Hand-over note after the visit to the toy importer

They supply two large store chains that renew their range every year and drop any toy that comes back to the till. They want an infrared remote-control toy snake with an egg-shaped remote, for children from six. It slithers over the floor, steers left and right on command, and flicks its tongue as it runs. Volume is 200,000 sets a year.

What they need:
- Snake 350 to 460 mm long when straight, tongue included. The head must fit a tray pocket 45 mm wide and 40 mm deep.
- The middle of the body curves to a radius of 60 mm or less, for the look and for packing.
- At least 0.2 m/s on hard indoor floors.
- 15 minutes of running per charge, and about an hour to recharge from the 5 V USB Micro-B lead that they already pack.
- Remote no more than 50 mm across and 70 mm tall, for one small hand. It works from 5 m away, and three sets can play in one room.
- No more than 100 g for snake and remote with their cells.
- EN 71-1 and EN IEC 62115. Replaceable cells sit behind a cover that needs a tool, and its fastener stays with the cover. A snake that is held or jammed must stop by itself.
- Children will lift it by any part and pull its tongue. It has to stay in one piece.

We are toy moulders. Our presses shoot one material at a time, and assembly is by hand at benches, so nothing may depend on holding several loose small parts in line at once.

# The design

**What the floor and the child ask**

I budget 60 g for the snake and 20 g for the remote. About 21 g of the snake, an estimate, rests on the driven wheels. That is 0.21 N, and rubber with a grip of 0.8 pulls 0.16 N. If the other 39 g slid on its belly at a friction of 0.4, it would drag 0.38 N x 0.4 = 0.15 N and leave nothing for steering. So the body has to roll. The other load cases are a stalled motor, a pulled tongue, and the whole snake hanging from its tail.

**A head that pulls its body**

Powered joints would slither by themselves, but 21 actuators of only 3 g each weigh 63 g, more than the snake's whole budget. A single drive motor cannot steer both ways on command. I choose two motors with one wheel each, both in the head. Both run, and the larger share of the pulses swaps sides. The head swings and a passive body follows its track.

**Twenty-one free hinges**

A slotted soft tube would be one piece, but it springs straight, and the head has only 0.16 N to hold it bent. Free hinges resist with friction alone.

The pitch follows from the 60 mm radius. At 15 degrees each way, a 13.5 mm pitch gives 13.5 / 0.262 = 52 mm. A 27 mm pitch gives 103 mm and fails. The length is 55 mm of head, 24 of neck, 19 segments and 64.5 of tail, which makes 400 mm.

Each ABS link has a sleeve that nests in the rim ahead, with a 2.4 mm stud above and below in 2.6 mm holes. The rim meets the next link's shoulder as the end stop. From the second segment on, the upper stud is hooked in first and the link is tilted down until the ramped lower stud snaps in. The rim then springs by one catch only: 1.0 mm in mid body, 0.5 mm at the tail. Rim walls are 1.4 mm at the widest links, against a hand's grip, and 1.0 mm at the tail, where a small rim must still spring.

Free wheels of 6.5 mm sit under segments 4, 10 and 15 and under the tail. They carry the belly and resist side slip.

**Two motors between two wheels**

The tyres are 21 mm across and their inner faces stand 21.2 mm apart. Two 12 mm motors with 4 mm shafts, end to end, would need 32 mm. Side by side along the head they take 12.1 mm of the gearbox's 18 mm inner width. They slope at 30 degrees, and a crown gear turns the drive across.

The ratio is 30/9 x 32/9 x 32/9 = 42:1. Each wheel needs 0.16 N x 10.5 mm / 2 = 0.8 mN m to use all its grip. It gets 3.5 mN m at rated load and 10 with both motors stalled. Leaving out one 32/9 stage would cut the rated figure to about 1 mN m, with little margin. At rated load the wheels turn at 307 rpm, so the snake runs at 307/60 x 66 mm = 0.34 m/s.

The hardest-worked tooth in the wheel drive is on the last pinion. A motor that stalls alone draws 0.27 A instead of 0.225, so its wheel gets 10 x 0.27 / 0.225 = 12 mN m. The tooth then carries 12 mN m / 4.8 mm = 2.5 N on 1.1 mm of face. With a root 0.44 mm thick and a 0.63 mm lever, that is 6 x 2.5 x 0.63 / (1.1 x 0.44²) = 44 MPa, under acetal's yield of about 65. The intermediate gears run on 1 mm steel pins.

**A tongue that can be pulled**

Gears from the left wheel turn a crank with a 2.5 mm throw, which gives a 5 mm stroke. The step is 32/20 x 12/24 = 0.8, so the tongue flicks about four times a second. A soft tongue cannot carry a crank slot, and our presses cannot join two materials in one shot. So a red TPU tongue is stretched round the collar of a stiff acetal yoke. With the tongue fully out, a pull draws the yoke against the jaw's front screw pillars before its slot loads the crank. It has 0.07 mm to go and the slot 0.1 mm of play, which mould tolerances can reverse, so the slot must grow. Further back, the crank takes the pull.

**Current, charging and a jam**

The motors draw 0.17 A together at rated load and 0.45 A with both stalled, within the 0.5 A switch and resettable fuse. A 60 mAh lithium cell then lasts 0.06 / 0.17 = 0.35 h, or 21 minutes. An on-board charger gives 0.1 A, so any Micro-B lead serves. Such cells usually take 0.06 A at most, so this one is bought for charging at 2C, which is 0.12 A. One jammed wheel alone draws 0.27 A. The controller reads a 2.2 ohm shunt and stops both motors after 0.5 s above 0.23 A.

Cell, switch and port sit in the neck. Two leads cross the neck hinge 1 mm either side of its axis, where they hardly move. The motors' leads leave through the gearbox roof to the main board in the crown. Each lead is soldered with the parts side by side and folded in as a loop. The infrared receiver looks out through a dome on the crown.

**The egg**

Three tactile switches, a three-way channel switch, a lamp and an emitter fit one board in an egg 41 mm across, with three LR44 cells behind it. The only screw that joins the shells lies in the cell bay. The door has a lug at one end and a waisted screw at the other, whose 1.7 mm thread cannot fall back through its 1.45 mm hole.

**Moulds and materials**

At 200,000 sets every plastic piece is injection moulded: ABS for shells and links, acetal for gears, crank, yoke and free wheels, TPU for the tongue, TPE for tyres, and infrared-passing PC for the dome. Walls are mostly 1.0 to 1.4 mm. Scales flatten toward each parting line so that they release. Each segment needs a slide from each end. Pins and axles are cut from wire and knurled, and cell contacts are stamped. Motors, switches, port, receiver, cells and screws are bought.

**Built on a bench, opened with a screwdriver**

Each gearbox half is loaded alone with its pins, gears and motor. Long pegs line the halves up before the pins meet their bosses. The tongue goes into the jaw, then the drive, the main board and the closed neck, and four screws from below hold the skull. Segments are hooked on in order, and the free wheels' axles are held by staked ears. Head, neck and egg open again with a screwdriver. The eyes, dome, tail seam and staked ears do not.

**Check against the brief**

- Length: met, 400 mm, and 411 with the tongue out, within 350 to 460.
- Head: met, about 40 mm wide and 35.4 high, in a pocket of 45 x 40.
- Curve: met, 52 mm against 60 at every hinge between segments. The 24 mm neck bends less.
- Speed: met on the straight, 0.34 m/s against 0.2 at rated load. To be tested while slithering.
- Steering and tongue: provided. To be tested on real floors.
- Running time: met, 21 minutes against 15 at rated load.
- Charging: to be tested. It takes 36 minutes at full current, plus the taper.
- Remote: met, about 41 mm across and 60 tall, where 50 and 70 are allowed.
- 5 m range, and three sets at once: to be tested.
- Mass: likely met, but not shown. My budget is 80 g, and the thick rims may bring it to about 89 g of the 100 allowed. To be weighed.
- Cell cover: met, one captive screw.
- Stop when held or jammed: not met when held, to be tested when jammed. The shunt stops a jammed wheel. Held with its wheels free, the snake runs on until 30 s have passed without a command. A sensor must stop the motors when a free wheel stands still; its leads are to be worked out.
- EN 71-1 and EN IEC 62115: to be tested.
- Lifting: not met under a hard pinch, else to be tested. Hung by the tail, 0.6 N on a 2.4 x 0.5 mm catch is only 0.5 MPa. Held level and upside down by the tail, the snake levers on that catch: 0.6 N at about 190 mm, over 16 mm of height, is 7 N.
- Tongue pull: not met while running, else to be tested. The slipping tongue gear must let a pull turn the crank until the pillars hold. At the rear dead centre it cannot, and the crank pin's strength there is to be worked out.
- Hand assembly: to be tested. Each gearbox half keeps its own pins, gears and motor while the two are closed.
- 200,000 a year: the processes suit it. Tools and piece price are not costed.
- Returns to the till: open. Drops, and the wear of motors, gears and hinges, are to be tested.

Weak spots I accept, or must change:
- The taper makes all 19 segments different, each with its own slides.
- A hard pinch, I estimate 33 to 50 N, can lift a rim off its lower stud. A child can do that, so headed pins from below and above must replace the studs of the 19 snap-in hinges. A sleeve's wall is only about 1 mm thick, so the bosses that hold the pins, and how the slides clear them, are to be worked out.
- The tail's rim strains most as it snaps on, about 3% by estimate. ABS yields at about that, so the headed pins must end this snap too.
- Up to 97 mm of body hangs between wheels and may sag. Its belly clears the floor by 2.7 mm. If the hinges' play, to be worked out, uses that up, a segment ahead of the fourth needs free wheels.
- A blocked tongue stalls the left wheel, and the tongue's small gears then take up to 12 / 0.8 = 15 mN m at the crank. At 15 / 3.6 = 4.2 N, a pinion tooth bears 6 x 4.2 x 0.63 / (0.8 x 0.45²) = 98 MPa, and acetal yields at about 65, so the tongue gear must slip on its crank at about 4 mN m, which still moves the tongue with 4 / 2.5 = 1.6 N. Its seat is 2 mm across and 1.9 mm long. At a friction of 0.2, a plain round press fit there would need only about 0.003 mm of interference, finer than a mould holds. A springy seat is to be worked out, and its slip measured.
- A child's hair can wind in at the drive wheels. A bare hub would leave the bearing's end open, so a collar on each hub reaches 2.4 mm over its bearing, with 0.3 mm of room all round. The running wheels must still be tried on a lock of hair before release.

Four changes are not in the model below yet, and all hold up its release: the sensor for a held snake, the headed pins, the slipping tongue gear and the yoke's wider slot.

design.py (build123d, millimetres) builds the pieces and their assembly, and ends with product, the parts list, where each made piece names the folder of its shop programs. Its other words: bodies: what moves as one, the first standing still; joins: how the copies of a body hold; joints: a tree, each at 0 in the pose drawn; stops: copies that meet at the end of a range; loops: pins that close a linkage; couples: gears, screws, belts and cables; followers: pushed along until they touch; rolls: how it runs on the floor; cables: drawn only; order: each copy with the way it comes from, and how far; show: about six seconds of the product at work; set: formed after fitting; along: threaded on before the wire is fixed; beside: lies by the product; yearly: how many are made in a year; spec: the ratings, loads, sizes and flows of such a product; turn: leaves its place by turning; drives: what moves each axis. Part 1 of 3:

FILE: design.py
"""Infrared toy snake with its egg-shaped remote.

Every link of the snake is drawn with x toward the tail and z = 0 on the floor: the head from its snout,
the others from their front pivot. The remote is drawn standing on z = 0 with its face toward -y.
"""

import functools
import math
from bisect import bisect
from itertools import accumulate

from build123d import *


DRAFT = 1
BOSS_DRAFT = 0.7
SLIP = 0.2  # play of a moulded running fit, on the diameter
SNUG = 0.15  # play of a peg, a small journal or a glued seat
PRESS = 0.1  # interference of a moulded seat; each such part is also trapped
SHAFT_PRESS = 0.03  # of a motor's shaft in its pinion, as the motor's maker asks
AXLE_PRESS = 0.02  # of an axle, beside its knurl
RIB = 1

# ---- Body: a head, a neck, 19 segments and a tail on 21 upright hinges
NECK_PIVOT = 55
NECK_PITCH = 24
PITCH = 13.5
SEGMENTS = 19
SWING = 15
HEADING = 33
POSE = [3, 9, 12, 10, 11, 11, 10, 9, -9, -11, -9, -12, -13, -11, -12, -8, -11, -7, -3, 0, 0]
# Width and height of the back at the rim over each hinge, from the head's rim to the last segment's
WIDTHS = [23.5, 24, 24.6, 25.2, 26, 26.6, 27.2, 27.8, 28.2, 28.5, 28.5, 28.2, 27.8, 27, 25.8, 24.2, 22.2, 20, 17.8, 15.8, 14]
BACKS = [25, 25, 25.1, 25.3, 25.5, 25.7, 25.8, 25.9, 25.9, 25.8, 25.6, 25.3, 24.9, 24.4, 23.8, 23.1, 22.3, 21.5, 20.6, 19.7, 18.8]
# A rim's wall follows its size: the wide ones must not spread off their studs in a hand's grip, and the small ones must spring over them
RIM_WALLS = [1, 1, 1.3, 1.3, 1.3, 1.4, 1.4, 1.4, 1.4, 1.4, 1.4, 1.4, 1.4, 1.3, 1.3, 1.2, 1.2, 1.1, 1, 1, 1]
# How far the belly's stud reaches into that wall. The back's stud is hooked in first, so a rim springs by this much only
CATCHES = [0.8, 0.8, *[1] * 14, 0.9, 0.8, 0.7, 0.6, 0.5]
BELLY = 2.7
WAIST = 0.3  # the widest line, as a share of the height
WALL = 1
RIM_X = 3  # a rim lies this far behind the pivot on the spine
RIM_RADIUS = 2  # in plan, times the width
SEAM = 0.3
FLANK_TAPER = 1.8  # the flanks start this far inside the rim ahead, and swell to their own rim
FLANK_SWELL = (8, 0.4)  # x, and how far inside they still are there
# Room beside each sleeve: the rim ahead swings in over its arch, and must reach the shoulder without wedging. Narrow arches need more
SLEEVE_SIDES = [1.1, *[1.9] * 17, 2, 2.2, 2.2]
NECK_LIFT = 0.3  # the neck's sleeve is wide for board and leads, and has its room over the jaw's floor: its underside and its upper stud are so much higher
SLEEVE_GAP = 0.2
SLEEVE_WALL = 1
SLEEVE_X = -1.5
TAB_RADIUS = 1.9
STUD = 2.4
STUD_SUNK = 0.2
SLEEVE_LEAD_IN = 0.45  # its underside rises so much toward the front, and clears the rim as the link is tilted in
STUD_RAMP = (0.8, 0.7)  # x of its crest, and how far inside the sleeve it starts
BLIND_WALL = 0.6  # the neck's back is this much thicker, and hides its stud
SCALE_LENGTH = 3.4
SCALE_WIDTH = 2.6
SCALE_HEIGHT = 0.14
SCALE_SUNK = 0.03
SCALE_SIZES = (0.47, 0.2)  # half of its foot and of its top, as shares of its pitch
SCALE_FADE = (27, 0.03)  # where the skin has less draft than this the scales flatten, and lower ones than this are left out
SCALED_FROM = 3.3  # the belly below this is smooth

# ---- Free wheels
WHEELED = (4, 10, 15)
ROLLER = 6.5
ROLLER_WIDTH = 1.6
ROLLER_Y = 3.2
ROLLER_X = 7.6
TAIL_ROLLER_X = 15
ROLLER_AXLE = 1.2
ROLLER_AXLE_LENGTH = 10
ROLLER_GAP = 0.3
PAD_LENGTH = 4
PAD_FOOT = 2.5
PAD_TOP = 5
STRAP = (3.6, 4, 0.7)  # length, width and thickness of the two ears once they are staked over the axle

# ---- Neck
NECK_SCREW = (16, 8.2)
WEB = 1.3
NECK_BOARD_X = (5, 19.6)
NECK_BOARD_WIDTH = 10.8  # between the screws' pillars
NECK_BOARD_WING = (9.1, 8.2)  # x and y to which it widens at the front, for the leads
NECK_BOARD_Z = 8.2
BOARD_THICK = 0.8
BOARD_FENCE = (7.6, 1, 10.2)  # width, thickness and top of the fences at its ends
PORT_X = 8.1
PORT = (3, 7.9, 4.9)  # upright USB 2.0 Micro-B receptacle, Molex 105133-0001
PORT_MOUTH = (1.85, 6.9, 3.5)  # to the USB 2.0 Micro-B standard
PORT_LEGS = ((-1.075, -2.8, 1.2), (-1.075, 2.8, 1.2), (1.075, 0, 1.6))  # x, y and length of the slots for its shell
PORT_SLOT = 0.5
CHARGE_LAMP = (12.5, 4.2, 1.2)  # x, y, and the hole that it shines through
POWER_X = 16.6
POWER_SWITCH = (8.5, 3.7, 3.5)
POWER_LEVER = 2  # its tip is flush with the belly
POWER_PINS = (-2.5, 0, 2.5)
POWER_DISH = (6, 10, 0.8)  # length, width and depth of the hollow for a fingertip
LEVER = (2, 1.5)
SWITCH_STEP = 2
TRIMMED = 1.8  # a switch's pins are cut to this after soldering
CELL = (17, 10, 6)  # pouch cell 601015 with its protection board
CELL_X = 11.2
CELL_PLAY = (0.15, 0.3, 0.7)  # at each end, at each side, and above it, where it may swell
TRAY_Z = (10.4, 11.6, 16.5)  # underside, floor and rim
TRAY_WALL = 1.1
TRAY_NOTCH = (3.6, 3)  # for the cell's leads
TRAY_RIB_X = (10, 16)
TAPE = (14, 7, 0.5)
NECK_LEAD_X = (6.2, 7.9)  # from the cell, and to the head
NECK_LEAD_Y = 7
WIRE = 0.7

# ---- Tail: x, half width, height of the seam, underside, back
TAIL_SEAM = 7.5
TAIL_ROOT = [(3, 5.6, TAIL_SEAM, BELLY, BACKS[-1]), (12, 6.6, TAIL_SEAM, BELLY, 17.6), (24, 6, TAIL_SEAM, 3.1, 16.1), (36, 4.9, TAIL_SEAM, 4.6, 16.1)]
TAIL_RINGS = [TAIL_ROOT[-1], (41.5, 4.5, 9.5, 6.3, 16.9), (47, 4.1, 12, 8.6, 18.2), (52, 3.6, 14.6, 11.3, 19.7), (56.5, 3, 17.2, 14.2, 21.3)]
TAIL_TIP = [TAIL_RINGS[-1], (59.5, 3, 18.7, 15.8, 22.9), (62.5, 2.6, 20.2, 17.8, 23.8), (64.5, 1.3, 21.2, 20, 22.8)]
RING_SWELL = 0.4
TAIL_PEGS = (9, 28)
PEG = 1.5

# ---- Head: x, half width at the lip, half width and height of the brow, crown, lean of the cheek at the brow, underside
HEAD = [(0, 1.5, 1, 24.2, 24.4, 12, 20.2), (0.6, 3.8, 2.2, 27.2, 27.7, 15, 19.3), (1.8, 6, 3.8, 30.1, 30.9, 16, 18.3),
        (3.8, 8.2, 5.8, 32.2, 33.3, 16, 16.8), (7, 10.8, 8.1, 33.3, 34.7, 17, 14.6), (12, 14.2, 10.4, 32.8, 35.2, 20, 11.6),
        (18, 17.3, 11.9, 30.8, 34.9, 26, 8.2), (25, 19.4, 12.9, 28.6, 34.4, 34, 5.3), (32, 20, 13, 27.2, 33.7, 40, 4.2),
        (39, 19.5, 12.4, 25.6, 32, 43, 3.5), (45, 17.6, 11.2, 23.8, 29.4, 43, 3), (50, 14.6, 9.6, 21.9, 26.8, 41, 2.6),
        (54, 12.4, 8.5, 20.7, 25.4, 38, 2.55), (58.5, 11.8, 8.2, 20.4, 25.1, 37, 2.55)]
HEAD_WALL = 1.15
LIP_BEND_X = 23  # the mouth line falls along the tongue to here, and then curves level
EYE_AT = (17.7, 28.3)
EYE_TILT = 13  # lid and brow fall toward the neck
EYE = 5.8
EYE_LID = 1.1  # the eye is cut off this far above its middle
EYE_SEAT = 0.7
EYE_RIM = 0.3  # proud of the cheek
EYE_BULGE = 0.7
BROW_LENGTH = 13
BROW_SWELL = 1
BROW_SUNK = 0.45
HEAD_SCALE = 4.4
CHEEK_SCALE = 3  # ahead of the eye, and on the jaw
JAW_SCALED = 9  # chin and throat are smooth to this y
RIDGE_SCALES = ((26, 12.1), (32.2, 11.8), (38.4, 11.1), (44.6, 9.4), (50.8, 7.2))  # x and y of the large scales behind each eye
RIDGE_SCALE = (7, 4.2, 0.35)  # length, width, height
DOME_X = 32
DOME = 5.6
DOME_TOP = 35.4
DOME_SEAT = 32.4
DOME_FLANGE = (7.6, 1)
HEAD_SCREWS = ((7, 4.8, 22), (44.2, 13.2, 10))  # x, y and the height where jaw and skull meet
MAIN_BOARD = [(10.5, 6.5), (12.5, 8.5), (24, 8.5), (32, 6.8), (37.2, 3.8)]  # one half of its outline, which follows the crown
MAIN_BOARD_Z = 29.2  # so high that the receiver's lens stands in the dome, above the skin
BOARD_PEG = (16.1, 6.9)
BOARD_REST = (26.2, 5.5, 7.6)  # x of the two rear rests, and their inner and outer y
BOARD_POST = (20.5, 7, 3)  # x, y, diameter
MAIN_LEAD = (35.7, 1)
MOTOR_LEADS = ((29.2, 5.8), (31.2, 5.4))
YOKE_RAIL_X = (9.5, 20.5)
CRADLE_X = ((21, 24), (41, 49.5))  # ribs under the gearbox's chin and rear
CRADLE_Y = (7.3, 8.7)
CHEEK_RIB_X = (15, 18)  # ribs beside the gearbox
JAW_RIB_Z = (8, 21)
JAW_RIB = 1.4
KEEL_WINDOW_X = 23.1
RECEIVER = (5, 4, 2.3, 4)  # length, width, body height, height over the lens

# ---- Drive wheels
AXLE_X = 30
TYRE = 21
TYRE_Y = (10.6, 15.2)
TREADS = 36
TREAD = (0.7, 0.3)
HUB = 17
HUB_END = 16
TYRE_STRETCH = 0.6
BEAD = 0.25
WHEEL_GAP = 0.6

# ---- Thread-forming screws: diameter, length
SMALL_SCREW = (1.4, 5)
SCREW = (1.7, 6)
LONG_SCREW = (1.7, 8)
SCREW_WAIST = (1.2, 1.8, 1.45)  # diameter and length of the door screw's plain neck, and the hole that keeps it captive
SCREW_FLOOR = 1.2
SPIGOT = 0.7
LEAD_IN = 0.3
BOSS_CORE = 5.5  # a boss is cored so many screw diameters deep

# ---- Drive: two motors, each geared 42:1 to its wheel
MODULE = 0.3
BACKLASH = 0.05
PINION_TEETH = 9
CROWN_TEETH = 30
WHEEL_TEETH = 32
IDLER_TEETH = 16
TONGUE_WHEEL_TEETH = 20
TONGUE_PINION_TEETH = 12
TONGUE_CROWN_TEETH = 24
SHIFTS = {PINION_TEETH: 0.4, TONGUE_PINION_TEETH: 0.3}
CROWN_FACE = 0.8
CROWN_ROOT = 0.68
CROWN_TIP = 0.22
GEAR_WEB = 1.1
GEAR_FACE = 1
GEAR_HUB = 3
CROWN_HUB = 3.8
GATE_DIMPLE = (1.4, 0.3)  # across, deep: a gate's stub stays under the face
GATE_RADIUS = 3.1
GATE_RECESS = 2.9  # round the bore, where a gear has no free face for a dimple
THRUST_BOSS = 4
PINION_LENGTH = 2.8
PINION_START = 0.7  # from the motor's face
END_PLAY = 0.1
PIN = 1
PIN_PLAY = 0.12
MESH_IN = 0.05  # centres are this much closer: the tooth force takes up the bores' play
CROWN_PLAY = 0.05  # end play of a crown gear, whose teeth stand as much deeper in their pinion
LONG_PIN = 9.5
SHORT_PIN = 5
PIN_KNURL = 1.3  # at its outer end, where it is pressed into the case
PIN_PRESS = 0.01  # beside that knurl
PIN_BOSS = (2.4, 0.4)  # how far the right half's bosses reach over the middle to take the tongue's pins, and their lead-in
AXLE = 1.5
AXLE_HUB = 4.6
HUB_COLLAR = 6.1  # inside; it reaches over the gearbox's bearing and keeps hair out
JOURNAL = 3.3
MOTOR_D = 6
MOTOR_L = 12
MOTOR_SHAFT = 0.8
MOTOR_E = 4
MOTOR_NOSE = 2.2
MOTOR_Y = 3.05
MOTOR_SLOPE = 30
MOTOR_FRONT = 6.1  # from the crown gear's pin
FIRST_PLANE = 6.1
SECOND_PLANE = 7.4
CASE_Y = 9  # half the gearbox's inner width
CASE_WALL = 1.1
CASE_TOP = 25.8  # inside
GEAR_ROOM = 0.3
GEAR_END = 8.5
CROWN_END = FIRST_PLANE + GEAR_FACE - END_PLAY
CROWN_BEARING = 35  # degrees from the middle gear to the crown gear
IDLER_BEARING = 128  # degrees from the axle to the first idler
SADDLES = ((7, -2), (11.2, -4), (16.4, -1.5))  # along the motor from the crown gear's pin, and how far they reach under its axis
CASE_SCREWS = ((10.8, 24.6), (45.5, 6.7))
CASE_EAR = 3.6
CASE_PEGS = ((19.5, 27.3), (48.9, 14))
CASE_PEG = 3.2  # long, so that the halves find each other before pins and teeth meet
BEARING_END = 13
LEAD = 0.8
LEAD_X = 24.3
LEAD_YS = (4.25, 1.85)

# ---- Tongue and its crank
TONGUE_SLOPE = 20
TONGUE_THICK = 1
TONGUE_WIDTH = 3
TONGUE_OUT = 12
TONGUE_FORK = 6
TONGUE_SPREAD = 5.5
CRANK_AHEAD = 15.5  # of the axle, along the tongue
CRANK_THROW = 2.5
CRANK_DISC = 7.6
CRANK_PIN = 1.6
CRANK_JOURNAL = 2.6
CRANK_SHAFT = 2
CRANK_FLAT = 0.4
NOSE_FLOOR = 1.9  # underside of the gearbox's nose over the tongue's plane
CRANK_SHOULDER = NOSE_FLOOR + CASE_WALL + END_PLAY
TONGUE_GEAR_BACK = CRANK_SHOULDER + 0.2
TONGUE_PITCH_PLANE = TONGUE_GEAR_BACK + GEAR_WEB + 1.25 * MODULE
YOKE = (5.6, 12, 1)  # length, width and thickness of its plate, which lies under the tongue
YOKE_COLLAR = (3.6, 8.8, 0.9)  # length, width, corner radius
YOKE_FOOT = -TONGUE_THICK / 2 - YOKE[2]
TONGUE_BAND = 1.3  # of the eye that lies round the collar

# ---- Remote
EGG_AT = (168.5, 116)
EGG_RADIUS = 20.5
EGG_WAIST = 25.5
EGG_HEIGHT = 57
EGG_FLAT = 0.5
EGG_WALL = 1.4
EGG_LIP = (0.65, 0.6, 2.5)  # thickness and height of the back's lip, and the z at which it starts
EMITTER = (5, 8.6)
EMITTER_TOP = 60
EMITTER_LEG_Z = 46.5
LAMP = (3, 5.2)
LEG_PITCH = 2.54
LAMP_Z = 49.5
LAMP_Y = 13.6
KEY_Z = 42
KEY = (6.5, 9, 2)  # width, height, corner radius
ARROW_Z = 30
ARROW = [(3.6, 2.7), (8.8, 2.7), (9.4, 3.7), (13.8, 0)]  # the upper half of its outline
ARROW_X = 8
KEY_PROUD = 0.6
KEY_FLANGE = 0.9
KEY_TRAVEL = 0.25
KEY_PLAY = 0.3  # under the shell, so that no cap presses its switch at rest
WIGGLE = (4, 1.6, 0.4)  # the forward key's groove: bends, their length and their swing
WIGGLE_SECTION = (0.6, 0.2)  # width, depth
TACT = (6, 3.5, 9.5, 3.5)  # side, body height, height over the button, button
TACT_LEGS = (6.5, 4.5)
SLIDER_Z = 17
SLIDER_TILT = 15
KNOB = (4.1, 3.6)
SLOT_END = 0.3  # the switch stops the slider this far from each end of its slot
SLIDER_PLATE = (10, 4.2, 2.5, 3.5)  # length, width, and its two depths under the skin
CHANNEL_SWITCH = (10.6, 4.4, 4.5)
CHANNEL_LEVER = 2
CHANNEL_PINS = (-3, -1, 1, 3)
CHANNEL_PEGS = (-5.1, 5.1)
EGG_BOARD_Y = -2.2  # its rear face
EGG_BOARD_THICK = 1
EGG_BOARD = [(13.6, 11), (17.2, 19), (17.2, 33), (12, 45), (7.5, 51.3)]  # its top edge backs the emitter's flange
EGG_PEG = (8.3, 45)
EGG_POST = (14.5, ARROW_Z)
EGG_SCREW_Z = 23.2  # a driver passes the end of the free spring
EGG_SCREW_SUNK = 1.7
BAY_Z = (13.6, 36.4)
BAY_WIDTH = 12.2
BAY_FLOOR = 2.6
BAY_WALL = 1.2
DOOR = (16, 32, 4)  # width, height, corner radius
DOOR_Z = 26.5
DOOR_LEDGE = 13
DOOR_SCREW_Z = 39.4
PEG_PRESS = 0.08  # across the flats of a hexagonal socket, whose corners take what the peg crushes
DOOR_LUG = (4, 1.2, 1.1)  # width, reach, thickness
LR44 = (11.6, 5.4)  # IEC 60086 LR44
CONTACT = (8, 9, 0.3)
CONTACT_TAB = (2.4, 3.2)
CONTACT_CORNER = 0.3
WIRE_HOLE = 0.8
LEG_HOLE = 0.9
TACT_HOLE = 1.1
CHANNEL_PEG_HOLE = 1.5
DIMPLE = (2.6, 0.5)
SPRING = (5.6, 0.5, 8)  # outside, wire, free length
EGG_LEADS = ((12, 24.5), (12, 21.5))  # plus and minus
EGG_WIRE_Y = 0.7


# ---------------------------------------------------------------- shared forms


def arch(x, half, base, crest):
    """Half of a body section at x: from one flank at height base, over the back or under the flatter belly, to the other."""
    rise = crest - base
    flank, shoulder = (0.6, 0.52) if rise > 0 else (0.85, 0.72)
    poles = [(half, 0), (half - 0.03 * abs(rise), flank * rise), (shoulder * half, (1.6 - flank / 2) * rise)]
    return Edge.make_bezier(*[(x, y, base + z) for y, z in poles + [(-y, z) for y, z in poles[::-1]]])


def chord(x, half, z):
    return Edge.make_line((x, -half, z), (x, half, z))


def trunk(waist, *rows, ruled=False):
    """A length of body through rows of (x, half width, belly, back), widest at the waist."""
    return Solid.make_loft([Wire([arch(x, half, waist, back), arch(x, half, waist, belly)]) for x, half, belly, back in rows], ruled)


def half_trunk(rows):
    """The upper or the lower half of a body through rows of (x, half width, seam height, crest)."""
    return Solid.make_loft([Wire([arch(*row), chord(*row[:3])]) for row in rows])


def share_at(values, value):
    """Where a value lies in a rising table, from 0 to 1."""
    k = min(max(bisect(values, value), 1), len(values) - 1)
    return (k - 1 + (value - values[k - 1]) / (values[k] - values[k - 1])) / (len(values) - 1)


def scale_plate(seat, length, width, rise, pull):
    """One diamond. Near the mould's parting its top moves toward the pull and sinks, so that every facet keeps its draft."""
    (large, small), draft = SCALE_SIZES, pull * seat.z_dir.Z
    shift = math.copysign(large - small - 0.04, pull * seat.y_dir.Z) * max(0, 1 - draft / math.sin(math.radians(SCALE_FADE[0])))
    foot, top = ([seat.from_local_coords((length * size * a, width * (size * b + aside))) for a, b in ((-1, 0), (0, -1), (1, 0), (0, 1))] for size, aside in ((large, 0), (small, shift)))
    for start, end, inner in zip(foot, foot[1:] + foot[:1], top):
        out = (end - start).cross(seat.z_dir).normalized()
        if pull * out.Z < 0:
            rise = min(rise, (start - inner).dot(out) * (draft - math.sin(math.radians(DRAFT))) / abs(out.Z))
    return foot, [corner + seat.z_dir * rise for corner in top], rise


def scales(face, stations, count, length, keep, pull=1, height=SCALE_HEIGHT):
    """Staggered rows of scales on a lofted face that leaves its mould up (1) or down (-1): count across at each station x, wherever keep(corner) holds."""
    found, along = [], [face.position_at(0.5, k / 40).X for k in range(41)]
    for row, x in enumerate(stations):
        v = share_at(along, x)
        hoop = [face.position_at(k / 24, v) for k in range(25)]
        run = [0, *accumulate((b - a).length for a, b in zip(hoop, hoop[1:]))]
        width = run[-1] / count
        for k in range(count - row % 2):
            before, u, after = (share_at(run, width * (k + part + row % 2 / 2)) for part in (0, 0.5, 1))
            at, normal = face.position_at(u, v), face.normal_at(u, v)
            rear = (face.position_at(u + 0.01, v) - at).cross(normal)
            round_it = [(before, v), (after, v), *[(u, share_at(along, x + way * length / 2)) for way in (-1, 1)]]
            sunk = max((at - face.position_at(*near)).dot(normal) for near in round_it) + SCALE_SUNK
            foot, top, rise = scale_plate(Plane(at - normal * sunk, rear * math.copysign(1, rear.X), normal), length, width, sunk + height, pull)
            if rise > sunk + SCALE_FADE[1] and all(map(keep, foot)):
                found.append(Solid.make_loft([Wire.make_polygon(foot), Wire.make_polygon(top)], ruled=True))
    return found


def steps(start, end, step):
    return [start + k * step for k in range(int((end - start) / step) + 1)]


def taper(d, z0, z1, mode=Mode.ADD, draft=DRAFT / 2):
    """A boss, peg or cored hole at the current locations: d across at z0, and narrowing by the draft toward z1."""
    tip = d / 2 - abs(z1 - z0) * math.tan(math.radians(draft))
    with Locations((0, 0, (z0 + z1) / 2)):
        Cone(*((d / 2, tip) if z1 > z0 else (tip, d / 2)), abs(z1 - z0), mode=mode)


def bore(d, z0, z1, mode=Mode.SUBTRACT):
    """A short parallel hole or pin at the current locations."""
    with Locations((0, 0, (z0 + z1) / 2)):
        Cylinder(d / 2, abs(z1 - z0), mode=mode)


def block(x0, x1, y0, y1, z0, z1, mode=Mode.ADD, draft=0):
    """A rib, pad or window at the current locations; with a draft it narrows from z0 toward z1."""
    lean = abs(z1 - z0) * math.tan(math.radians(draft))
    (x0, x1), (y0, y1) = sorted((x0, x1)), sorted((y0, y1))
    ends = [Wire.make_polygon([(x0 + d, y0 + d, z), (x1 - d, y0 + d, z), (x1 - d, y1 - d, z), (x0 + d, y1 - d, z)]) for d, z in ((0, z0), (lean, z1))]
    add(Solid.make_loft(ends, ruled=True), mode=mode)


def peg(z0, z1):
    """A locating peg at the current locations, with a lead-in at z1."""
    start = z1 - math.copysign(LEAD_IN, z1 - z0)
    bore(PEG, z0, start, Mode.ADD)
    taper(PEG, start, z1, draft=45)


def socket(d, z0, z1, lead_in=LEAD_IN):
    """A hole at the current locations, with a lead-in at z0."""
    bore(d, z0, z1)
    taper(d + 2 * lead_in, z0, z0 + math.copysign(lead_in, z1 - z0), Mode.SUBTRACT, 45)


def gate_dimple(radius, face, way):
    """Sunk into a face at that height, which looks up (1) or down (-1)."""
    with Locations((radius, 0)):
        taper(GATE_DIMPLE[0], face, face - way * GATE_DIMPLE[1], Mode.SUBTRACT, 20)


# ---------------------------------------------------------------- neck, segments and tail
# Link 0 is the neck, 1 to 19 are the segments, and 20 is the tail. Link k nests in rim k and ends in rim k + 1.


def waist(k):
    return round(BELLY + WAIST * (BACKS[min(k + 1, SEGMENTS + 1)] - BELLY), 1)


def pitch(k):
    return PITCH if k else NECK_PITCH


def rim_drum(k, turn=0, grow=0, x=0):
    """The upright drum whose face is rim k, swung about the pivot at x."""
    radius = RIM_RADIUS * WIDTHS[k]
    drum = Solid.make_cylinder(radius + grow, 60, Plane((RIM_X - radius, 0, -10), (0, 1, 0)))
    return drum.moved(Location((x, 0, 0), turn))


def rim_sweep(k, grow=0):
    """Where the rim ahead goes over its swing. It leaves a seam on the spine, and meets the flank's shoulder as the stop."""
    turn = SWING - math.degrees(SEAM / (WIDTHS[k] / 2 - RIM_WALLS[k]))
    return [rim_drum(k, side * turn, SEAM + grow) for side in (-1, 1)]


def rim_at(k, y):
    radius = RIM_RADIUS * WIDTHS[k]
    return RIM_X - radius + math.sqrt(radius**2 - y**2)


def on_skin(k, point):
    """True between a link's shoulder and its rim, and clear of the stud hole and the belly."""
    if point.Z < SCALED_FROM:
        return False
    front = rim_at(k, point.Y) + abs(point.Y) * math.tan(math.radians(SWING)) + SEAM
    return front < point.X if k > SEGMENTS else front < point.X < pitch(k) + rim_at(k + 1, point.Y) - 0.15 and math.hypot(point.X - pitch(k), point.Y) > STUD / 2 + 0.7


def sleeve_row(k, inset=0):
    """Half width, belly and back of the sleeve that nests in rim k."""
    drop = RIM_WALLS[k] + SLEEVE_GAP + inset
    return WIDTHS[k] / 2 - RIM_WALLS[k] - SLEEVE_SIDES[k] - inset, BELLY + drop + NECK_LIFT * (k == 0), BACKS[k] - drop - BLIND_WALL * (k == 1)


def sleeve(k, inset=0, start=-4, end=9):
    return trunk(waist(k), (start, *sleeve_row(k, inset)), (end, *sleeve_row(k, inset)))


def sleeve_bore(k):
    """The inside of the sleeve, which opens forward."""
    half, belly, back = sleeve_row(k, SLEEVE_WALL)
    belly, back = belly + SLEEVE_LEAD_IN * (k > 1), min(back, BACKS[min(k + 1, SEGMENTS + 1)] - RIM_WALLS[k] - 0.4)
    return trunk(waist(k), (-4.5, half + 0.03, belly - 0.03, back + 0.03), (9.5, half - 0.15, belly + 0.15, back - 0.15))


def skin(k):
    (x, inside), end = FLANK_SWELL, pitch(k) + RIM_X + 0.2
    x *= pitch(k) / PITCH
    share = (x - RIM_X) / (end - RIM_X)
    half, back = (WIDTHS[k] + share * (WIDTHS[k + 1] - WIDTHS[k])) / 2, BACKS[k] + share * (BACKS[k + 1] - BACKS[k])
    return trunk(waist(k), (RIM_X, WIDTHS[k] / 2 - FLANK_TAPER, BELLY, BACKS[k]), (x, half - inside, BELLY, back), (end, WIDTHS[k + 1] / 2, BELLY, BACKS[k + 1]))


def room(k, grow=0, end=None):
    """The inside of a segment behind its shoulder, which opens rearward."""
    rim, end, wall = pitch(k) + RIM_X, end or pitch(k) + RIM_X + 1, RIM_WALLS[k + 1] - grow
    half, belly, back = WIDTHS[k + 1] / 2 - wall, BELLY + wall, BACKS[k + 1] - wall - BLIND_WALL * (k == 0)
    side = max(0.012, ((WIDTHS[k + 1] - WIDTHS[k]) / 2 + FLANK_TAPER) / pitch(k))
    rise = max(0.012, (BACKS[k + 1] - BACKS[k]) / pitch(k))
    return trunk(waist(k), *[(x, half + side * (x - rim), belly - 0.012 * (x - rim), back + rise * (x - rim)) for x in (RIM_X - 1, end)])


def nose(k):
    """The sleeve with its tabs and studs. The back's stud is hooked into the rim ahead; then the link is tilted down,
    the ramp of the belly's stud rides in over the rim, and its square back takes the pull. Head and neck are screwed shut over the first two pairs."""
    (half, belly, back), (crest, inside), tip = sleeve_row(k), STUD_RAMP, BELLY + RIM_WALLS[k] - CATCHES[k]
    with BuildPart() as stud:
        bore(STUD, belly + inside, tip, Mode.ADD)
        if k > 1:
            with BuildSketch(Plane.XZ) as ramp:
                Polygon((crest, tip), (SLEEVE_X, belly + inside), (SLEEVE_X, tip), align=None)
            extrude(ramp.sketch, STUD, both=True, mode=Mode.SUBTRACT)
    lead_in = trunk(waist(k), (2 * SLEEVE_X - crest, half, belly + 2 * SLEEVE_LEAD_IN, back), (crest, half, belly, back), (9, half, belly, back), ruled=True)
    with BuildPart() as part:
        block(SLEEVE_X, 10, -20, 20, 0, 30)
        bore(2 * TAB_RADIUS, waist(k) if k > 1 else 0, 30, Mode.ADD)
        add(lead_in if k > 1 else sleeve(k), mode=Mode.INTERSECT)
        bore(STUD, back - 0.5, BACKS[k] - STUD_SUNK + NECK_LIFT * (k == 0) - BLIND_WALL * (k == 1), Mode.ADD)
        add(stud.part)
    return part.part


def stud_holes(x, top):
    with Locations((x, 0)):
        bore(STUD + SLIP, 0, top)


def roller_windows(x):
    """In a segment they open through the shoulder."""
    reach = ROLLER / 2 + ROLLER_GAP
    front = RIM_X + SEAM if x == ROLLER_X else x - reach
    with BuildPart() as part:
        for side in (-1, 1):
            block(front - 0.1, x + reach + 0.1, side * (ROLLER_Y - ROLLER_GAP), side * (ROLLER_Y + ROLLER_WIDTH + ROLLER_GAP), 0, ROLLER + 0.1, draft=BOSS_DRAFT)
    return part.solids()


def roller_seat(x, start, staked):
    """A pad in the belly with a groove for the axle, and a window for each wheel. Two ears beside the groove are heat-staked into a strap under it."""
    (length, width, thick), groove_width = STRAP, ROLLER_AXLE + SLIP
    block(start, x + PAD_LENGTH / 2, -ROLLER_Y, ROLLER_Y, BELLY + 0.7, PAD_TOP)
    block(x - PAD_LENGTH / 2, x + PAD_LENGTH / 2, -ROLLER_Y, ROLLER_Y, PAD_FOOT, BELLY + 0.7)
    add(roller_windows(x), mode=Mode.SUBTRACT)
    block(x - length / 2, x + length / 2, -width / 2, width / 2, PAD_FOOT, PAD_FOOT - thick * (1 if staked else length / (length - groove_width)))
    with BuildSketch(Plane.XZ) as groove:
        with Locations((x, ROLLER / 2)):
            Circle(groove_width / 2)
            Rectangle(groove_width, ROLLER / 2 - PAD_FOOT * staked, align=(Align.CENTER, Align.MAX))
    extrude(groove.sketch, ROLLER_Y + 0.5, both=True, mode=Mode.SUBTRACT)


def skin_face(body, pull):
    return max(body.faces(), key=lambda face: pull * face.position_at(0.5, 0.5).Z)


def skin_scales(k, body, end, pull, clear=lambda point: True):
    """Scales over the back and flanks (1), or under the waist (-1), of link k."""
    rows = steps(RIM_X + SCALE_LENGTH / 2 + 2 * SEAM, end - SCALE_LENGTH / 2, SCALE_LENGTH / 2)
    girth = WIDTHS[k] + (BACKS[k] if pull > 0 else waist(k))
    return scales(skin_face(body, pull), rows, round(girth / SCALE_WIDTH), SCALE_LENGTH, lambda point: on_skin(k, point) and clear(point), pull)


def clear_of_rollers(x):
    return lambda point: abs(point.X - x) > ROLLER / 2 + 1 or abs(point.Y) > ROLLER_Y + ROLLER_WIDTH + 2 * ROLLER_GAP


@functools.cache
def link_shell(k):
    """A neck or segment without its scales and fittings."""
    with BuildPart() as hollow:
        add(room(k))
        add(rim_sweep(k, WALL), mode=Mode.SUBTRACT)
    with BuildPart() as part:
        add(skin(k))
        add(rim_drum(k + 1, x=pitch(k)), mode=Mode.INTERSECT)
        add(rim_sweep(k), mode=Mode.SUBTRACT)
        add(nose(k))
        add([hollow.part, sleeve_bore(k)], mode=Mode.SUBTRACT)
        stud_holes(pitch(k), BACKS[k + 1] + (1 if k else -BLIND_WALL - 0.1))
    return part.part


def make_segment(k, staked=True):
    with BuildPart() as part:
        add(link_shell(k))
        if k in WHEELED:
            roller_seat(ROLLER_X, RIM_X + 1, staked)
        add(skin_scales(k, skin(k), PITCH + RIM_X, 1) + skin_scales(k, skin(k), PITCH + RIM_X, -1, clear_of_rollers(ROLLER_X if k in WHEELED else -PITCH)))
    return part.part


def make_free_wheel():
    with BuildPart() as part:
        bore(ROLLER, 0, ROLLER_WIDTH, Mode.ADD)
        fillet(part.edges().filter_by(GeomType.CIRCLE), 0.4)
        bore(ROLLER_AXLE - AXLE_PRESS, 0, ROLLER_WIDTH)
        gate_dimple(ROLLER / 4, ROLLER_WIDTH, 1)
    return part.part


def steel_pin(d, length):
    with BuildPart() as part:
        bore(d, 0, length, Mode.ADD)
        chamfer(part.edges().filter_by(GeomType.CIRCLE), d / 10)
    return part.part


def make_free_axle():
    """Knurled at both ends, under the wheels."""
    return steel_pin(ROLLER_AXLE, ROLLER_AXLE_LENGTH)


def across(x, z, side):
    """A plane on the middle plane at x, z, whose normal points out to that side."""
    return Plane((x, 0, z), (1, 0, 0), (0, side, 0))


def head_size(screw):
    return round(1.9 * screw[0], 1)


def pillar(screw, z0, joint):
    """The pillar that takes a screw's head, up to the joint."""
    taper(head_size(screw) + 2.6, z0, joint)


def screw_well(screw, joint):
    """The way of a screw through its pillar, and the socket for the boss above."""
    floor = joint - SPIGOT
    taper(head_size(screw) + 0.4 + 0.02 * floor, 0, floor - SCREW_FLOOR, Mode.SUBTRACT)
    bore(screw[0] + SLIP, floor - SCREW_FLOOR, floor)
    bore(2 * screw[0] + 0.3 + SLIP, floor, joint + 1)


def boss(screw, top, joint):
    """A boss from the shell above down into its pillar's socket, with a lead-in, and cored for the screw."""
    floor, tip = joint - SPIGOT, 2 * screw[0] + 0.3
    taper(tip + 2 * (top - floor - LEAD_IN) * math.tan(math.radians(BOSS_DRAFT)), top, floor + LEAD_IN, draft=BOSS_DRAFT)
    taper(tip, floor + LEAD_IN, floor, draft=30)
    taper(0.8 * screw[0] + 0.04, floor, floor + BOSS_CORE * screw[0], Mode.SUBTRACT, BOSS_DRAFT)


def both_sides(x, y):
    return Locations((x, -y), (x, y))


TRAY_LENGTH, TRAY_WIDTH = (CELL[n] + 2 * (CELL_PLAY[n] + TRAY_WALL) for n in (0, 1))
CELL_Z = TRAY_Z[1] + TAPE[2]


def make_neck_top():
    (x, y), half = NECK_SCREW, TRAY_WIDTH / 2
    with BuildPart() as fittings:
        for side in (-1, 1):  # ribs that keep the tray down on the board, and webs that tie the bosses to the flanks
            block(*TRAY_RIB_X, side * (half - WALL), side * (half + 0.1), BACKS[0], TRAY_Z[2] + END_PLAY, draft=DRAFT / 2)
            block(x - WEB / 2, x + WEB / 2, side * y, side * WIDTHS[1] / 2, BACKS[0], waist(0) + 0.5, draft=DRAFT / 2)
        block(TRAY_RIB_X[0] + 1, TRAY_RIB_X[0] + 1 + WEB, -half + 0.5, half - 0.5, BACKS[0], CELL_Z + CELL[2] + CELL_PLAY[2], draft=DRAFT / 2)  # keeps the cell in its tray
        with both_sides(x, y):
            boss(SMALL_SCREW, BACKS[0], waist(0))
        add(room(0, WALL / 2), mode=Mode.INTERSECT)
    with BuildPart() as part:
        add(link_shell(0))
        block(-5, 30, -20, 20, 0, waist(0), Mode.SUBTRACT)
        add(fittings.part)
        add(skin_scales(0, skin(0), NECK_PITCH + RIM_X, 1))
    return part.part


def make_neck_bottom():
    (width, thick, top), (length, across_dish, depth), (screw_x, screw_y) = BOARD_FENCE, POWER_DISH, NECK_SCREW
    with BuildPart() as fittings:
        with both_sides(*NECK_SCREW):
            pillar(SMALL_SCREW, 0, waist(0))
        for end, way in zip(NECK_BOARD_X, (1, -1)):  # ledges and fences for the board
            block(end - way * (thick + 2 * END_PLAY), end + way * 0.8, -width / 2 - 0.2, width / 2 + 0.2, BELLY, NECK_BOARD_Z, draft=DRAFT / 2)
            block(end - way * (thick + END_PLAY), end - way * END_PLAY, -width / 2, width / 2, NECK_BOARD_Z, top)
        block(POWER_X - length / 2 - WALL, POWER_X + length / 2 + WALL, -across_dish / 2 - WALL, across_dish / 2 + WALL, BELLY, NECK_BOARD_Z - POWER_SWITCH[2] - END_PLAY)
        add(room(0, WALL / 2), mode=Mode.INTERSECT)
    with BuildPart() as part:
        add(link_shell(0))
        block(-5, 30, -20, 20, waist(0), 30, Mode.SUBTRACT)
        add(fittings.part)
        with both_sides(*NECK_SCREW):
            screw_well(SMALL_SCREW, waist(0))
        with BuildSketch(Plane.XY.offset(BELLY + depth)):
            with Locations((POWER_X, 0)):
                RectangleRounded(length, across_dish, length / 3)
        extrude(amount=-depth - 0.1, taper=-10 * DRAFT, mode=Mode.SUBTRACT)
        with BuildSketch():
            with Locations((PORT_X, 0)):
                RectangleRounded(PORT[0] + 2 * SLIP, PORT[1] + 2 * SLIP, 0.6)
            with Locations((POWER_X, 0)):
                Rectangle(LEVER[1] + 1, LEVER[0] + SWITCH_STEP + 1)
            with Locations(CHARGE_LAMP[:2]):
                Circle(CHARGE_LAMP[2] / 2)
        extrude(amount=BELLY + 3, mode=Mode.SUBTRACT)
        add(skin_scales(0, skin(0), NECK_PITCH + RIM_X, -1, lambda p: abs(p.Y) > across_dish / 2 + WALL and math.hypot(p.X - screw_x, abs(p.Y) - screw_y) > head_size(SMALL_SCREW)))
    return part.part


def make_cell_tray():
    """A closed floor between the cell and the board's pins. Its feet stand on the board's ends and fork round the fences."""
    (under, floor, rim), (width, thick, _), board_top = TRAY_Z, BOARD_FENCE, NECK_BOARD_Z + BOARD_THICK
    (front, rear), half = (CELL_X + way * TRAY_LENGTH / 2 for way in (-1, 1)), TRAY_WIDTH / 2
    with BuildPart() as part:
        block(front, rear, -half, half, under, rim, draft=DRAFT / 2)
        block(front + TRAY_WALL, rear - TRAY_WALL, TRAY_WALL - half, half - TRAY_WALL, rim, floor, Mode.SUBTRACT, DRAFT / 2)
        block(front, front + 2 * TRAY_WALL, -TRAY_NOTCH[0] / 2, TRAY_NOTCH[0] / 2, rim, rim - TRAY_NOTCH[1], Mode.SUBTRACT)
        for end, way in zip(NECK_BOARD_X, (1, -1)):
            block(end - way * thick, end + way * WEB, -width / 2 - END_PLAY - WEB, width / 2 + END_PLAY + WEB, under, board_top)
            block(end - way * thick, end, -width / 2 - END_PLAY, width / 2 + END_PLAY, under, board_top, Mode.SUBTRACT)
    return part.part


def tail_rows(rows, top, inset=0, past=0):
    way = 1 if top else -1
    return [(x, half - inset, seam - way * past, (back if top else belly) - way * inset) for x, half, seam, belly, back in rows]


def tail_room(top, inset, past=0.5):
    """Inside one half of the tail; its tip is solid."""
    rows = [(RIM_X + 1.3 + inset, 5.7, TAIL_SEAM, BELLY, BACKS[-1] - 0.3), *TAIL_ROOT[1:], *TAIL_RINGS[1:], (TAIL_TIP[1][0] - inset, 2.7, 18.1, 15.5, 22)]
    return [half_trunk(tail_rows(part, top, inset, past)) for part in (rows[: len(TAIL_ROOT)], rows[len(TAIL_ROOT) - 1 :])]


def tail_half(top):
    """Root, rings and sleeve of the tail on one side of its seam."""
    k = SEGMENTS + 1
    with BuildPart() as part:
        add(half_trunk(tail_rows(TAIL_ROOT, top)))
        add(rim_sweep(k), mode=Mode.SUBTRACT)
        add(nose(k).split(Plane.XY.offset(TAIL_SEAM), Keep.TOP if top else Keep.BOTTOM))
        for front, rear in zip(TAIL_RINGS, TAIL_RINGS[1:]):
            x, half, seam, belly, back = ((a + b) / 2 for a, b in zip(front, rear))
            add(half_trunk(tail_rows([front, (x, half + RING_SWELL, seam, belly - RING_SWELL, back + RING_SWELL), rear], top)))
        add(half_trunk(tail_rows(TAIL_TIP, top)))
        add(tail_room(top, HEAD_WALL), mode=Mode.SUBTRACT)
        add(sleeve_bore(k), mode=Mode.SUBTRACT)
    return part.part


def make_tail_top():
    with BuildPart() as fittings:
        with Locations(*[(x, 0) for x in TAIL_PEGS]):
            taper(PEG + 1.6, BACKS[-1], TAIL_SEAM)
        add(tail_room(True, HEAD_WALL / 2, 1)[0], mode=Mode.INTERSECT)
    with BuildPart() as part:
        add(tail_half(True))
        add(fittings.part)
        with Locations(*[(x, 0) for x in TAIL_PEGS]):
            bore(PEG, TAIL_SEAM - 1.5, TAIL_SEAM, Mode.ADD)
        add(skin_scales(SEGMENTS + 1, half_trunk(tail_rows(TAIL_ROOT, True)), TAIL_ROOT[-1][0], 1))
    return part.part


def make_tail_bottom(staked=True):
    with BuildPart() as fittings:
        with Locations(*[(x, 0) for x in TAIL_PEGS]):
            taper(PEG + 2.3, BELLY, TAIL_SEAM)
        add(tail_room(False, HEAD_WALL / 2, 1)[0], mode=Mode.INTERSECT)
    with BuildPart() as part:
        add(tail_half(False))
        add(fittings.part)
        with Locations(*[(x, 0) for x in TAIL_PEGS]):
            bore(PEG + SNUG, TAIL_SEAM - 2, TAIL_SEAM)
        roller_seat(TAIL_ROLLER_X, TAIL_ROLLER_X - PAD_LENGTH / 2, staked)
        add(skin_scales(SEGMENTS + 1, half_trunk(tail_rows(TAIL_ROOT, False)), TAIL_ROOT[-1][0], -1, clear_of_rollers(TAIL_ROLLER_X)))
    return part.part


# ---------------------------------------------------------------- head

AXLE_AT = Vector(AXLE_X, 0, TYRE / 2)
# x along the tongue toward the tail, z square to it, from the axle
TONGUE_PLANE = Plane(Location(AXLE_AT, (0, TONGUE_SLOPE, 0)))


def lip(x):
    """Height of the mouth line: along the tongue, then an arc, then level with the neck's waist."""
    slope = math.radians(TONGUE_SLOPE)
    if x <= LIP_BEND_X:
        return TYRE / 2 + (AXLE_X - x) * math.tan(slope)
    radius = (lip(LIP_BEND_X) - waist(0)) / (1 - math.cos(slope))
    return waist(0) + radius - math.sqrt(radius**2 - max(LIP_BEND_X + radius * math.sin(slope) - x, 0) ** 2)


def head_rows(wall):
    """The head's rows, moved in by a wall that thins to a segment's toward the neck."""
    rows = []
    for k, (x, half, brow_y, brow_z, crown_z, lean, chin) in enumerate(HEAD):
        ahead, behind = HEAD[max(k - 1, 0)], HEAD[min(k + 1, len(HEAD) - 1)]
        slope = [(b - a) / (behind[0] - ahead[0]) for a, b in zip(ahead, behind)]
        depth = wall * (1 if x < NECK_PIVOT - 3 else WALL / HEAD_WALL)
        shift = depth * slope[1] / math.hypot(1, slope[1]) if behind is not HEAD[k] else wall
        moved = [slope[n] * shift - thick * math.hypot(1, slope[n]) for n, thick in ((1, depth), (4, depth), (6, -wall))]
        drop = moved[1] * (1 if x < 5 else 0.85)
        rows.append((x + shift, half + moved[0], brow_y + moved[0] * (1 if x < 5 else 0.72), brow_z + drop, crown_z + moved[1], lean, chin + moved[2]))
    return rows


@functools.cache
def skull(wall=0):
    """The head above the mouth line: two cheeks and a crown that meet at the brows. With a wall, the room inside."""
    sections = []
    for x, half, brow_y, brow_z, crown_z, lean, _ in head_rows(wall):
        base = lip(x) - wall / 2
        reach, lean, lift = 0.36 * math.hypot(half - brow_y, brow_z - base), math.radians(lean), brow_z + (crown_z - brow_z) * 4 / 3
        cheek = [(half, base), (half - 0.04 * reach, base + reach), (brow_y + reach * math.sin(lean), brow_z - reach * math.cos(lean)), (brow_y, brow_z)]
        top = [(brow_y, brow_z), (0.45 * brow_y, lift), (-0.45 * brow_y, lift), (-brow_y, brow_z)]
        edges = [Edge.make_bezier(*[(x, y, z) for y, z in poles]) for poles in (cheek, top, [(-y, z) for y, z in cheek[::-1]])]
        sections.append(Wire([*edges, chord(x, half, base)]))
    return Solid.make_loft(sections)


@functools.cache
def jaw(wall=0):
    """The head below the mouth line. With a wall, the room inside."""
    return half_trunk([(x, half, lip(x) + wall / 2, chin) for x, half, *_, chin in head_rows(wall)[2 * bool(wall):]])


@functools.cache
def eye_plane(side):
    """On the cheek under the brow, with z out of the head and y up."""
    at, normal = max(skull().find_intersection_points(Axis((EYE_AT[0], 0, EYE_AT[1]), (0, side, 0))), key=lambda hit: side * hit[0].Y)
    return Plane(at, Vector(0, 0, 1).cross(normal).rotate(Axis((0, 0, 0), normal), side * EYE_TILT), normal)


def eye_body(play):
    """The part of an eye that sits in the cheek: a shallow cone, cut off under the brow."""
    with BuildPart() as part:
        taper(EYE + play, EYE_RIM, -EYE_SEAT, draft=30)
        if play:
            taper(EYE + play + 1.2, 1.35, EYE_RIM, draft=30)
        block(-EYE, EYE, EYE_LID + play / 2, EYE, -1, 2, Mode.SUBTRACT)
    return part.part


def make_eye():
    with BuildPart() as part:
        with BuildSketch(Plane.XZ):
            with BuildLine():
                TangentArc((0, EYE_RIM + EYE_BULGE), (EYE / 2, EYE_RIM), tangent=(1, 0))
                Polyline((EYE / 2, EYE_RIM), (0, EYE_RIM), (0, EYE_RIM + EYE_BULGE))
            make_face()
        revolve(axis=Axis.Z)
        block(-EYE, EYE, EYE_LID, EYE, -1, 2, Mode.SUBTRACT)
        add(eye_body(0))
    return part.part


def eye_pad(side):
    """Thickens the cheek behind an eye, from below it up to the crown."""
    with BuildPart() as part:
        block(EYE_AT[0] - 0.65 * EYE, EYE_AT[0] + 0.65 * EYE, side * 7, side * 18, DOME_TOP, EYE_AT[1] - 0.75 * EYE, draft=DRAFT)
        split(bisect_by=eye_plane(side).offset(-EYE_SEAT - WALL))
    return part.part


def brow():
    """The ridge over an eye: a spindle along x."""
    with BuildPart() as part:
        with BuildSketch():
            with BuildLine():
                ThreePointArc((-BROW_LENGTH / 2, 0.1), (0, BROW_SWELL), (BROW_LENGTH / 2, 0.1))
                Polyline((BROW_LENGTH / 2, 0.1), (BROW_LENGTH / 2, 0), (-BROW_LENGTH / 2, 0), (-BROW_LENGTH / 2, 0.1))
            make_face()
        revolve(axis=Axis.X)
    return part.part.moved(Rot(-90, 0, 0))


def mouth_and_rim():
    """Cuts the tongue's slot, the rim and the hole for the neck's stud."""
    with Locations(TONGUE_PLANE):
        block(-AXLE_X - 5, -AXLE_X + 3, -(TONGUE_WIDTH + 2 * SLIP) / 2, (TONGUE_WIDTH + 2 * SLIP) / 2, -(TONGUE_THICK + SLIP) / 2, (TONGUE_THICK + SLIP) / 2, Mode.SUBTRACT)
    add(rim_drum(0, x=NECK_PIVOT), mode=Mode.INTERSECT)
    stud_holes(NECK_PIVOT, BACKS[0] + 2)


def ridge_scale(x, y):
    """One of the large oval scales that carry the brow on toward the neck."""
    (length, width, height), sunk = RIDGE_SCALE, HEAD_WALL / 2
    at, ahead, behind, inner, outer = (max((hit for hit, _ in skull().find_intersection_points(Axis((x + a, y + b, 0), (0, 0, 1)))), key=lambda hit: hit.Z)
                                       for a, b in ((0, 0), (-length / 2, 0), (length / 2, 0), (0, -width / 3), (0, width / 3)))
    seat = Plane(at, behind - ahead, (behind - ahead).cross(outer - inner))
    with BuildPart() as part:
        for size, z in ((0.7, -sunk), (0.3, height)):
            with BuildSketch(seat.offset(z)):
                Ellipse(size * length, size * width)
        loft()
    return part.part


def head_scales():
    """Large scales on the crown and on the cheeks behind the eyes, and small, faint ones ahead of and under the eyes."""

    def clear(point):
        holes = ((DOME_X, DOME / 2 + 0.5), (NECK_PIVOT, STUD / 2 + 0.6))
        return all(math.hypot(point.X - x, point.Y) > reach for x, reach in holes) and point.X < NECK_PIVOT + rim_at(0, point.Y) - 0.3 and point.Z > lip(point.X) + 1

    def clear_of_eye(point):
        seen = eye_plane(1 if point.Y > 0 else -1).to_local_coords(point)
        return clear(point) and math.hypot(seen.X, seen.Y) > EYE / 2 + 1.2 and (seen.Y < EYE_LID - 0.5 or abs(seen.X) > BROW_LENGTH / 2 + 0.5)

    right, top, left = (skull().faces().sort_by_distance(near)[0] for near in ((AXLE_X, 22, 16), (AXLE_X, 0, 40), (AXLE_X, -22, 16)))
    rows = steps(EYE_AT[0] - 2 * HEAD_SCALE, NECK_PIVOT, HEAD_SCALE / 2)
    cheek_rows = [x for x in rows if x > EYE_AT[0] + BROW_LENGTH / 2 + HEAD_SCALE / 2]
    front_rows = steps(2 * CHEEK_SCALE, cheek_rows[0] - (HEAD_SCALE + CHEEK_SCALE) / 2, 0.6 * CHEEK_SCALE)
    return scales(top, rows, 7, HEAD_SCALE, lambda p: clear(p) and (abs(p.Y) < 10.8 or p.X > cheek_rows[0] - 2)) + [
        plate for cheek in (left, right) for plate in scales(cheek, cheek_rows, 6, HEAD_SCALE, clear) + scales(cheek, front_rows, 6, CHEEK_SCALE, clear_of_eye, height=SCALE_HEIGHT / 2)]

def make_skull():
    (post_x, post_y, post), top = BOARD_POST, DOME_TOP + 1
    with BuildPart() as fittings:
        for x, y, joint in HEAD_SCREWS:
            with both_sides(x, y):
                boss(SCREW, top, joint)
        with both_sides(post_x, post_y):  # posts that keep the board on the gearbox's pegs
            taper(post, top, MAIN_BOARD_Z + BOARD_THICK + END_PLAY)
        for side in (-1, 1):  # ribs that keep the gearbox's rear down
            block(CROWN_AT.X - 2, CROWN_AT.X + 2, *(side * y for y in CRADLE_Y), top, CASE_OUTLINE[4].Z + CASE_WALL + END_PLAY, draft=DRAFT / 2)
            add(eye_pad(side))
        with Locations((DOME_X, 0)):
            bore(DOME_FLANGE[0] + 0.4, DOME_SEAT, top, Mode.ADD)
        add(skull(HEAD_WALL / 2).fuse(Solid.make_box(50, 36, 3, Plane((5, -18, waist(0) - 1.5)))), mode=Mode.INTERSECT)
    with BuildPart() as part:
        add(skull())
        for side in (-1, 1):
            with Locations(eye_plane(side).location * Location((0, EYE_LID + BROW_SWELL - 0.1, -BROW_SUNK))):
                add(brow())
        add([ridge_scale(x, side * y) for x, y in RIDGE_SCALES for side in (-1, 1)])
        add(skull(HEAD_WALL), mode=Mode.SUBTRACT)
        add(fittings.part)
        with Locations(*map(eye_plane, (-1, 1))):
            add(eye_body(SNUG), mode=Mode.SUBTRACT)
        with Locations((DOME_X, 0)):
            bore(DOME_FLANGE[0] + SLIP, DOME_SEAT - 2, DOME_SEAT)
            bore(DOME + SNUG, DOME_SEAT, top)
        mouth_and_rim()
        add(head_scales())
    return part.part


def jaw_scales():
    """Small scales along both sides of the jaw, under the mouth line."""

    def clear(point):
        wheel = abs(point.X - AXLE_X) < TYRE / 2 + 2 * WHEEL_GAP and abs(point.Y) < TYRE_Y[1] + 2 * WHEEL_GAP
        well = any(math.hypot(point.X - x, abs(point.Y) - y) < head_size(SCREW) for x, y, _ in HEAD_SCREWS)
        return not wheel and not well and abs(point.Y) > JAW_SCALED and SCALED_FROM < point.Z < lip(point.X) - 0.3 and point.X < NECK_PIVOT + rim_at(0, point.Y) - 0.3

    return scales(skin_face(jaw(), -1), steps(3 * CHEEK_SCALE, NECK_PIVOT, CHEEK_SCALE / 2), 21, CHEEK_SCALE, clear, -1)


def jaw_window():
    """The opening that the wheels and the gearbox's keel stand through."""
    with BuildPart() as part:
        with BuildSketch():
            with both_sides(AXLE_X, sum(TYRE_Y) / 2):
                Rectangle(TYRE + 2 * WHEEL_GAP, TYRE_Y[1] - TYRE_Y[0] + 2 * WHEEL_GAP)
            with Locations((KEEL_WINDOW_X, 0)):
                Rectangle(AXLE_X + TYRE / 2 + WHEEL_GAP - KEEL_WINDOW_X, sum(TYRE_Y), align=(Align.MIN, Align.CENTER))
        extrude(amount=lip(AXLE_X) + 3)
    return part.part


def make_jaw():
    case_y = CASE_Y + CASE_WALL
    with BuildPart() as guides:  # rails and fences for the tongue's yoke; the gearbox's nose rests on the fences
        for side in (-1, 1):
            fence = YOKE[1] / 2 + SLIP
            block(*YOKE_RAIL_X, side * (fence - JAW_RIB), side * (fence + JAW_RIB), *JAW_RIB_Z, draft=DRAFT / 2)
        with Locations(TONGUE_PLANE):
            block(-25, 0, -fence, fence, YOKE_FOOT - SLIP / 2, 10, Mode.SUBTRACT, -DRAFT)
            block(-25, 0, -10, 10, NOSE_FLOOR, 10, Mode.SUBTRACT)
    with BuildPart() as cradle:
        for side in (-1, 1):
            for span, top in zip(CRADLE_X, (TYRE / 2 + 3, TYRE / 2)):
                block(*span, *(side * y for y in CRADLE_Y), 0, top, draft=DRAFT / 2)
        extrude(case_face(CASE_WALL), case_y, both=True, mode=Mode.SUBTRACT)
    with BuildPart() as fittings:
        add([guides.part, cradle.part])
        for x, y, joint in HEAD_SCREWS:
            with both_sides(x, y):
                pillar(SCREW, joint - 9, joint)
        for side in (-1, 1):
            block(*CHEEK_RIB_X, side * (case_y + SNUG / 2), side * (case_y + SNUG / 2 + JAW_RIB), *JAW_RIB_Z, draft=DRAFT / 2)
        add(jaw_reach(), mode=Mode.INTERSECT)
    with BuildPart() as part:
        add(jaw())
        add(jaw(HEAD_WALL), mode=Mode.SUBTRACT)
        add(jaw_window(), mode=Mode.SUBTRACT)
        add(fittings.part)
        for x, y, joint in HEAD_SCREWS:
            with both_sides(x, y):
                screw_well(SCREW, joint)
        mouth_and_rim()
        add(jaw_scales())
    return part.part


def jaw_reach():
    """Where the jaw's fittings may stand: from the middle of its wall upward."""
    rows = [(x, half, lip(x), chin) for x, half, *_, chin in head_rows(HEAD_WALL / 2)[2:]]
    return Solid.make_loft([Wire([arch(x, half, z, chin), *Wire.make_polygon([(x, -half, z), (x, -half, 30), (x, half, 30), (x, half, z)], False).edges()]) for x, half, z, chin in rows])


def make_dome():
    """Drawn with z = 0 on its flange's seat. The receiver's body lies in the slot between two feet; the inside is frosted, and scatters low rays onto its lens."""
    height, cap, (flange, thick), inner = DOME_TOP - DOME_SEAT, 1.9, DOME_FLANGE, DOME / 2 - WALL
    with BuildPart() as part:
        with BuildSketch(Plane.XZ):
            with BuildLine():
                Polyline((DOME / 2, height - cap), (DOME / 2, 0), (flange / 2, 0), (flange / 2, -thick), (inner + 0.05, -thick), (inner, height - cap - 0.2))
                TangentArc((0, height), (DOME / 2, height - cap), tangent=(1, 0))
                TangentArc((0, height - WALL), (inner, height - cap - 0.2), tangent=(1, 0))
                Line((0, height), (0, height - WALL))
            make_face()
        revolve(axis=Axis.Z)
        block(-RECEIVER[1] / 2 - SLIP, RECEIVER[1] / 2 + SLIP, -flange, flange, -thick, END_PLAY, Mode.SUBTRACT)
    return part.part


def make_tongue():
    """Drawn flat, about the middle of the yoke's cross slot, with the fork toward -x. Its eye is stretched round the yoke's collar."""
    tip, (length, width, corner) = CRANK_AHEAD + CRANK_THROW - AXLE_X / math.cos(math.radians(TONGUE_SLOPE)) - TONGUE_OUT, YOKE_COLLAR
    half = [(tip + TONGUE_FORK - 1.5, 0), (tip, TONGUE_SPREAD / 2 - 0.7), (tip, TONGUE_SPREAD / 2), (tip + TONGUE_FORK, TONGUE_WIDTH / 2), (-length / 2, TONGUE_WIDTH / 2)]
    with BuildPart() as part:
        with BuildSketch() as outline:
            Polygon(*[(x, -y) for x, y in half[1:]], *half[::-1], align=None)
            RectangleRounded(length + 2 * TONGUE_BAND, width + 2 * TONGUE_BAND, corner + TONGUE_BAND)
            fillet(outline.vertices().sort_by_distance((-length / 2 - TONGUE_BAND, 0, 0))[:2], corner)
            RectangleRounded(length - PRESS, width - PRESS, corner, mode=Mode.SUBTRACT)
        extrude(amount=TONGUE_THICK / 2, both=True)
    return part.part


def make_yoke():
    """The stiff slider under the tongue, with the crank's cross slot. A pull on the tongue draws it against the jaw's front pillars, and spares the crank."""
    slot = (2 * CRANK_THROW + SLIP, CRANK_PIN + SLIP)
    with BuildPart() as part:
        with BuildSketch(Plane.XY.offset(YOKE_FOOT)):
            RectangleRounded(*YOKE[:2], 0.8)
        extrude(amount=YOKE[2])
        with BuildSketch():
            RectangleRounded(*YOKE_COLLAR)
        extrude(amount=TONGUE_THICK / 2, both=True)
        with BuildSketch():
            SlotCenterToCenter(*slot, rotation=90)
        extrude(amount=-YOKE_FOOT, both=True, mode=Mode.SUBTRACT)
        chamfer(part.faces().sort_by(Axis.Z)[-1].inner_wires()[0].edges(), LEAD_IN)
    return part.part


def tyre_seat(d, mode):
    """Drafted both ways from a bead round its middle, which keeps the tyre on."""
    middle = sum(TYRE_Y) / 2
    for way, end in zip((-1, 1), TYRE_Y):
        taper(d, middle, end, mode, DRAFT)
        taper(d + 2 * BEAD, middle, middle + way * 2 * BEAD, mode, 30)
